**Hand-over after customer visit: bellows vacuum suction cup**

The customer moulds rubber goods and sells them to gripper builders. It wants a small bellows cup for pick-and-place robots that take warm plastic parts out of moulding machines. The parts lie at slightly different heights and slants, and a flat cup loses them. Volume is 100,000 a year.

**What it must do**
- Hold 0.15 kg on a level lift at 0.6 bar below the outside air, with a fourfold reserve before the grip breaks.
- Draw the part up by 6 mm when the vacuum comes on, then spring back once vented.
- Take up a slant of 15 degrees in any direction at first touch.
- Seal on a smooth patch 18 mm across; nothing may bear outside it.
- Reach no more than 20 mm from the fitting's shoulder to the work, and weigh under 1.5 g.
- Last about 200,000 picks, a month on two shifts.

**What it fits**

The gripper's hollow fitting is fixed. Below a flat shoulder 14 mm across it has a neck 5.5 mm in diameter and 2.1 mm long, then a round-edged head 8.6 mm in diameter and 1.8 mm thick. Users change cups by hand, without tools. The cup must not leave the fitting before the lip lets go of the work.

**Surroundings**

Indoors, dry. Parts reach 120 °C at the contact face. Many are white or clear, and dark marks are rejected. They are not painted afterwards.

**Cost and making**

This is a cheap wearing part, thrown away when the lip is worn, so price matters a great deal. The customer has its own toolroom, but no equipment for liquid rubber, and will not buy any for this job. It has no bench for bonding or assembly.

---

**What the grip has to carry**

The work weighs 0.15 × 9.81 = 1.5 N, so a fourfold reserve asks for 5.9 N at pull-off. The vacuum is 0.06 N/mm², which needs about 98 mm², a circle of 11.2 mm. A soft lip lies down on the work and seals on a smaller circle than its free diameter, so the lip has to be larger than that.

I take a 15 mm lip and expect an effective circle of about 11.5 mm. That gives 0.06 × 104 = 6.2 N, which I rate at 6 N. A 12 mm lip in the same proportion seals on 9.2 mm and gives only 4.0 N. A 17 mm lip would pull harder, but the lip spreads by about 1 mm as it flattens, and that would use up the whole 18 mm patch. At 15 mm it spreads to about 16.

**Six millimetres of lift in a short cup**

Flattening the lip gives only about 1.6 mm, so a fold must supply the rest. I use one full outward fold above the lip cone, the usual one-and-a-half-fold form. A second fold would give more stroke, but the distance from lower waist to neck is 7.2 mm. Repeating it takes the cup from 17.5 mm to 24.7 mm, past the 20 mm limit.

The fold's crest is 6 mm above the lip face and 13.1 mm across outside. Where the lower cone runs into the crest, its underside stands 4.3 mm above the back of the lip. If the fold closes by about that much, the lip's flattening brings the lift to about 6 mm before the walls meet, so the fold lying on the lip is the stop and I need no separate one.

The vacuum must fold the rubber as well as lift the work. The wall's mid-line is about 12.1 mm across at the crest and 6.7 mm at the lower waist. Taking the mean, 9.4 mm, the vacuum pulls with 0.06 × 69.4 = 4.2 N. I estimate 1.6 N to close the bellows, and the work adds 1.5 N, so 3.1 N is needed.

That settles the hardness at about 45 Shore A. A 60 Shore compound is nearly twice as stiff, would take about 3 N to fold, and would leave about 1.2 N to lift work that weighs 1.5 N.

The lower cone slopes at 40 degrees with a 0.74 mm wall. The upper cone is steeper, 48 degrees outside and 50 inside, with a wall of roughly 0.9 mm. Both waists and the crest have 1 mm rounds outside, so the bending is spread out and not concentrated in a crease. The crest has 0.5 mm inside.

For slant, the fold closes on one side and opens on the other. At 15 degrees the crest's edge moves 6.6 × tan 15° = 1.8 mm, well inside the 4.3 mm gap.

**The lip**

The sealing face is a 25 degree cone and the back slopes at 35 degrees, so the lip thins from about 0.9 mm at its root to 0.4 mm beside the rim. The thin edge can follow the work while the root still carries load. The rim is 0.5 mm high and 0.5 mm wide before its root is rounded. It ends in a 0.25 mm flat on the work, because a knife edge would not fill reliably in the mould.

**Holding on to the fitting**

A plain sleeve over the fitting's head would hold only by friction, or would need a clip that somebody has to fit. A bonded metal insert adds mass and a bonding step that the customer cannot do. I let the rubber snap over the head instead.

The collar is 12 mm across and 5 mm high. Its 5 mm bore is 2.5 mm long and opens into a groove 9 mm across and 2 mm high with a fully rounded edge. The head has 0.2 mm of room all round and 0.2 mm in height. The 5.5 mm neck stretches the bore by 10 percent, and the 2.5 mm flange is squeezed into a 2.1 mm space, 16 percent, so it seals without an O-ring.

To mount the cup, the bore stretches over the 8.6 mm head, 72 percent, which silicone stands. Outside the groove 1.5 mm of wall remains.

Below the socket the air way narrows to a 3 mm throat, 2 mm long. The rubber round it grows from 2.7 mm thick at the bottom to 4.5 mm at the top. This stiff block keeps the bellows' flexing away from the socket. The throat still has 7.1 mm² for an air space of only about 0.6 cm³.

**Material and moulding**

Nitrile is cheaper and tougher, but about 100 °C is its limit for steady use, and black nitrile can mark white parts. I choose unpigmented silicone, which stands well over 120 °C. It can leave traces that spoil paint, but these parts are not painted.

Liquid silicone injection is ruled out by the customer's equipment. Compression moulding of solid silicone suits it. If a cycle takes five minutes, one cavity would need over 8,000 press hours a year; sixteen cavities need about 520.

The outside has undercuts at the neck and the lower waist, so two split blocks form it and open sideways. The bottom plate forms the rim and carries the core for the sealing cone, chamber and throat. This keeps the split line off the sealing face and the flash off the sealing edge. The top plate forms the seat and carries a mushroom-shaped pin for the socket. The core pilots in that pin, because a core leaning by a few tenths would ruin a 0.74 mm wall.

Stripping is the hard step. The 5.2 mm lower waist has to pass over the 11.1 mm chamber core, a stretch of about 115 percent, and the bore over the 9 mm mushroom, 80 percent. The split blocks must be open first so that the rubber has room to stretch. I ask for a compound with about 500 percent elongation and an air blast to help the cup off. After that come flash removal at the seat, rim, throat and side split lines, a post-cure at 200 °C for four hours, washing and inspection.

**Fitting and changing**

There is nothing to assemble. The user wets the fitting's head, works the collar over it until it snaps home, and sets the gripper to press the cup by 1 to 2 mm at contact. The air line, valve and vacuum switch stay on the gripper. A worn cup is peeled off the same way.

**Check against the brief**

- Payload, 0.15 kg with fourfold reserve: to be tested. The estimate is 6.2 N against 5.9 N, and it hangs on the effective circle. On an upright face I would allow only half the load.
- Strength: the thinnest ring of the bellows, the lower cone near the waist, has about 19 mm². Along its 40 degree slope, 6 N gives 6 / (19 × sin 40°) = 0.5 MPa before bending, against roughly 8 MPa for the compound.
- Stroke, 6 mm: missed when the cup is pressed by 1 to 2 mm at contact, which leaves 4 to 5 mm of lift. From a bare touch the geometry gives about 6 mm with no reserve, still to be tested. Before release the fold must gain at least 6 + 2 - 4.3 - 1.6 = 2.1 mm of closing travel; added to the height, that makes the cup 19.6 mm, still within reach. The model does not have this change yet: it still shows the 17.5 mm cup. Raising the crest alone would shrink the lower waist's outside from 8.1 to 5.4 mm, with next to no wall left round its 5.2 mm air way, so the lower cone must steepen from 40 to about 55 degrees. A steeper cone is harder to fold: the force to close it and its steadiness sideways must then be worked out afresh, and the lift measured on cups pressed by 2 mm.
- Springing back once vented: to be tested. Only the rubber's own stiffness, about 1.6 N at full stroke, returns it.
- Slant, 15 degrees at first touch: there is room for it; sealing at that angle is to be tested. With the fold fully closed this freedom is gone.
- Smooth patch, 18 mm: met on a level part if centred within 1 mm, at 15 mm free and an estimated 16 mm flattened. On a slant the lip can also shift sideways: to be tested.
- Reach, 20 mm: met, at 17.5 mm.
- Mass, 1.5 g: met, at 0.9 cm³ × 1.15 g/cm³ = 1.0 g.
- Fit on the given fitting: met, by the sizes above.
- Changing by hand: to be tested.
- Staying on the fitting: to be tested. I estimate 7 N to pull the flange over the head without friction, against 6.2 N at the lip, so the margin is thin. If the collar slips first, the 5 mm bore must be made smaller before release, and changing by hand tried again with it.
- Heat and marking: heat met, as silicone serves steadily to about 200 °C against 120 °C at the contact face; marking to be tested on the customer's parts.
- Life, 200,000 picks: to be tested. The thin lip is the likely end of it, since silicone tears easily on sharp edges.
- Price: not costed. One material, one moulding and no assembly keep it low; stripping and trimming are the labour to watch.
- The customer's equipment: met, with no liquid rubber, bonding or assembly, provided it has an oven for the post-cure.

design.py (build123d, millimetres) builds the pieces and their assembly, and ends with product, the parts list, where each made piece names the folder of its shop programs. Its other words: bodies: what moves as one, the first standing still; springs: their two ends; order: each copy with the way it comes from, and how far; show: about six seconds of the product at work; stands: false if it is held, hung or bolted down; mounted: what a wall, door or bench holds; part_of: the larger machine; limbs: a latch, tab or flap that bends as part of its piece; carries: the load of its use; yearly: how many are made in a year; spec: the ratings, loads, sizes and flows of such a product; tools: tool points with their payload.

FILE: design.py
"""Bellows vacuum suction cup, 1.5 folds, 15 mm lip: one moulding of translucent silicone.

The collar snaps over the head of a gripper's hollow fitting. Air leaves from under the lip through
the waist, the fold and the throat; the bellows then shortens and draws the work up.
"""

from math import cos, radians, sin, tan

from build123d import *


# Heights are measured from the lip face, slopes from the level.
HEIGHT = 17.5

# Collar and socket
# The gripper's fitting needs a head of 8.6 x 1.8 and a neck of 5.5 x 2.1, which squeezes the flange 16%
COLLAR_D = 12
COLLAR_H = 5
COLLAR_EDGE_R = 1
SHOULDER_SLOPE = 40
BORE_D = 5
BORE_L = 2.5
GROOVE_D = 9
GROOVE_H = 2
THROAT_D = 3
THROAT_L = 2

# Bellows
NECK_R = 1
UPPER_SLOPE = 48
UPPER_INSIDE_SLOPE = 50
FOLD_Z = 6
FOLD_CORNER_D = 14  # where the two outer cones would meet
FOLD_R = 1
FOLD_INSIDE_R = 0.5
LOWER_SLOPE = 40
WAIST_R = 1
WAIST_BORE_D = 5.2
WAIST_BORE_R = 1

# Lip
LIP_D = 15
LIP_BACK_SLOPE = 35
LIP_FACE_SLOPE = 25
RIM_H = 0.5
RIM_W = 0.5
RIM_ROOT_R = 0.5
LAND_W = 0.25  # the sealing cone ends in a flat, so that the rim fills

# Ratings
STROKE = 6
TILT = 15  # each way, about any level axis
VACUUM_BAR = 0.6  # below the air outside
PULL_OFF_N = 6  # an estimate, that vacuum on an 11.5 circle inside the flattened lip
PAYLOAD_KG = 0.15  # a quarter of the pull-off force, on a level lift
GRAMS = 1  # an estimate from the volume at 1.15 g/cm3


def meet(a, slope_a, b, slope_b):
    """The (radius, height) at which two cones meet, each given by a point and its slope."""
    rise_a, rise_b = tan(radians(slope_a)), tan(radians(slope_b))
    r = (b[1] - a[1] + rise_a * a[0] - rise_b * b[0]) / (rise_a - rise_b)
    return r, a[1] + rise_a * (r - a[0])


def set_back(radius, slope_up, slope_down):
    """How far, radially, a round takes back the corner between two cones."""
    return radius * (cos(radians(slope_up - slope_down) / 2) / sin(radians(slope_up + slope_down) / 2) - 1)


GROOVE_ROOF_Z = HEIGHT - BORE_L
GROOVE_FLOOR_Z = GROOVE_ROOF_Z - GROOVE_H

# Corners of the outside, as (radius, height)
COLLAR_EDGE = (COLLAR_D / 2, HEIGHT - COLLAR_H)
FOLD = (FOLD_CORNER_D / 2, FOLD_Z)
RIM_ROOT = (LIP_D / 2 - RIM_W, RIM_H)
NECK = meet(COLLAR_EDGE, SHOULDER_SLOPE, FOLD, -UPPER_SLOPE)
WAIST = meet(FOLD, LOWER_SLOPE, RIM_ROOT, -LIP_BACK_SLOPE)

# Corners of the chamber; once rounded, the waist opens to WAIST_BORE_D
THROAT_END = (THROAT_D / 2, GROOVE_FLOOR_Z - THROAT_L)
LAND = (LIP_D / 2 - LAND_W, 0)
WAIST_CORNER_R = WAIST_BORE_D / 2 - set_back(WAIST_BORE_R, LOWER_SLOPE, LIP_FACE_SLOPE)
WAIST_INSIDE = (WAIST_CORNER_R, (LAND[0] - WAIST_CORNER_R) * tan(radians(LIP_FACE_SLOPE)))
FOLD_INSIDE = meet(THROAT_END, -UPPER_INSIDE_SLOPE, WAIST_INSIDE, LOWER_SLOPE)


def outside_section():
    """Half section of the outside: rim, lip, waist, fold, neck, shoulder and collar."""
    with BuildSketch(Plane.XZ) as section:
        with BuildLine():
            Polyline((0, 0), (LIP_D / 2, 0), (LIP_D / 2, RIM_H), RIM_ROOT, WAIST, FOLD, NECK, COLLAR_EDGE,
                     (COLLAR_D / 2, HEIGHT), (0, HEIGHT), close=True)
        make_face()
        for corner, radius in ((RIM_ROOT, RIM_ROOT_R), (WAIST, WAIST_R), (FOLD, FOLD_R), (NECK, NECK_R),
                               (COLLAR_EDGE, COLLAR_EDGE_R)):
            fillet(section.vertices().sort_by_distance(corner)[0], radius)
    return section.sketch


def chamber_section():
    """Half section of the air way: sealing cone, waist, fold chamber and throat."""
    with BuildSketch(Plane.XZ) as section:
        with BuildLine():
            Polyline((0, 0), LAND, WAIST_INSIDE, FOLD_INSIDE, THROAT_END, (THROAT_D / 2, GROOVE_FLOOR_Z),
                     (0, GROOVE_FLOOR_Z), close=True)
        make_face()
        for corner, radius in ((WAIST_INSIDE, WAIST_BORE_R), (FOLD_INSIDE, FOLD_INSIDE_R)):
            fillet(section.vertices().sort_by_distance(corner)[0], radius)
    return section.sketch


def socket_section():
    """Half section of the socket: mounting bore and round-edged retaining groove."""
    flat_r = (GROOVE_D - GROOVE_H) / 2
    floor_end, roof_end = (flat_r, GROOVE_FLOOR_Z), (flat_r, GROOVE_ROOF_Z)
    with BuildSketch(Plane.XZ) as section:
        with BuildLine():
            Polyline(roof_end, (BORE_D / 2, GROOVE_ROOF_Z), (BORE_D / 2, HEIGHT), (0, HEIGHT),
                     (0, GROOVE_FLOOR_Z), floor_end)
            ThreePointArc(floor_end, (GROOVE_D / 2, GROOVE_FLOOR_Z + GROOVE_H / 2), roof_end)
        make_face()
    return section.sketch


def make_cup():
    with BuildPart() as cup:
        revolve(outside_section(), Axis.Z)
        revolve(chamber_section(), Axis.Z, mode=Mode.SUBTRACT)
        revolve(socket_section(), Axis.Z, mode=Mode.SUBTRACT)
    return cup.part


if __name__ == "__main__":
    cup = make_cup()
    assembly = Compound(children=[
        Location((0, 0, 0)) * cup,  # Cup-1
    ])

# Nothing is driven: the work and the vacuum flex the rubber, and it springs back by itself.
NECK_Z = NECK[1]
STROKE_ANGLE = 1
STROKE_ARM = STROKE / sin(radians(STROKE_ANGLE))


def zone(low, high):
    """A box round all of the cup between two heights."""
    return [[-LIP_D, -LIP_D, low], [LIP_D, LIP_D, high]]


product = {
    "name": "Bellows vacuum suction cup",
    "yearly": 100000,
    "part_of": "vacuum gripper of a pick-and-place robot",
    "pieces": {
        "Cup": {"folder": "cup", "material": "silicone", "finish": "translucent white silicone"},  # 45 Shore A
    },
    "bodies": {"bellows": ["Cup-1"]},
    "limbs": [
        {"name": "Cup-tilt", "of": "Cup-1", "box": zone(NECK_Z, HEIGHT + 1),
         "at": [0, 0, NECK_Z], "axis": [0, 1, 0], "range": [-TILT, TILT]},
        # The rim rises straight toward the collar, has no hinge, and spreads to 16 as it does
        {"name": "Cup-stroke", "of": "Cup-1", "box": zone(-1, RIM_H),
         "at": [0, STROKE_ARM, STROKE / 2], "axis": [-1, 0, 0], "range": [0, STROKE_ANGLE]},
    ],
    # The spring is the cup's own wall from rim to neck, which folds rather than shortens evenly
    "springs": [{"copy": "Cup-1", "from": ["Cup-stroke", [0, 0, RIM_H]], "to": ["Cup-tilt", [0, 0, NECK_Z]]}],
    "tools": [{"on": "Cup-1", "at": [0, 0, 0], "payload_kg": PAYLOAD_KG}],
    "carries": [{"on": ["Cup-1"], "newtons": PULL_OFF_N}],  # the work hangs on the lip, by suction
    "stands": False,  # in use it hangs from the gripper; loose, it stands on its lip
    "mounted": ["Cup-1"],  # the gripper holds only the collar, and the lip tilts against it
    "order": [{"put": ["Cup-1"]}],
    "show": [
        {"move": {"Cup-tilt": TILT}, "seconds": 0.8},  # the cup takes up a slant between gripper and work
        {"move": {"Cup-tilt": -TILT}, "seconds": 1.2},
        {"move": {"Cup-tilt": 0}, "seconds": 0.8},
        {"move": {"Cup-stroke": STROKE_ANGLE}, "seconds": 1.2},  # vacuum on: the bellows lifts the work
        {"move": {"Cup-stroke": STROKE_ANGLE}, "seconds": 1.2},  # carried
        {"move": {"Cup-stroke": 0}, "seconds": 0.8},  # vented: the rubber springs back
    ],
    "spec": {
        "size": [LIP_D, LIP_D, HEIGHT],
        "grams": GRAMS,
        # The valve that makes and vents the vacuum is the gripper's
        "flows": [{"of": "air", "bar": -VACUUM_BAR, "in": [0, 0, RIM_H], "out": [0, 0, HEIGHT - BORE_L / 2], "bore": THROAT_D}],
    },
}
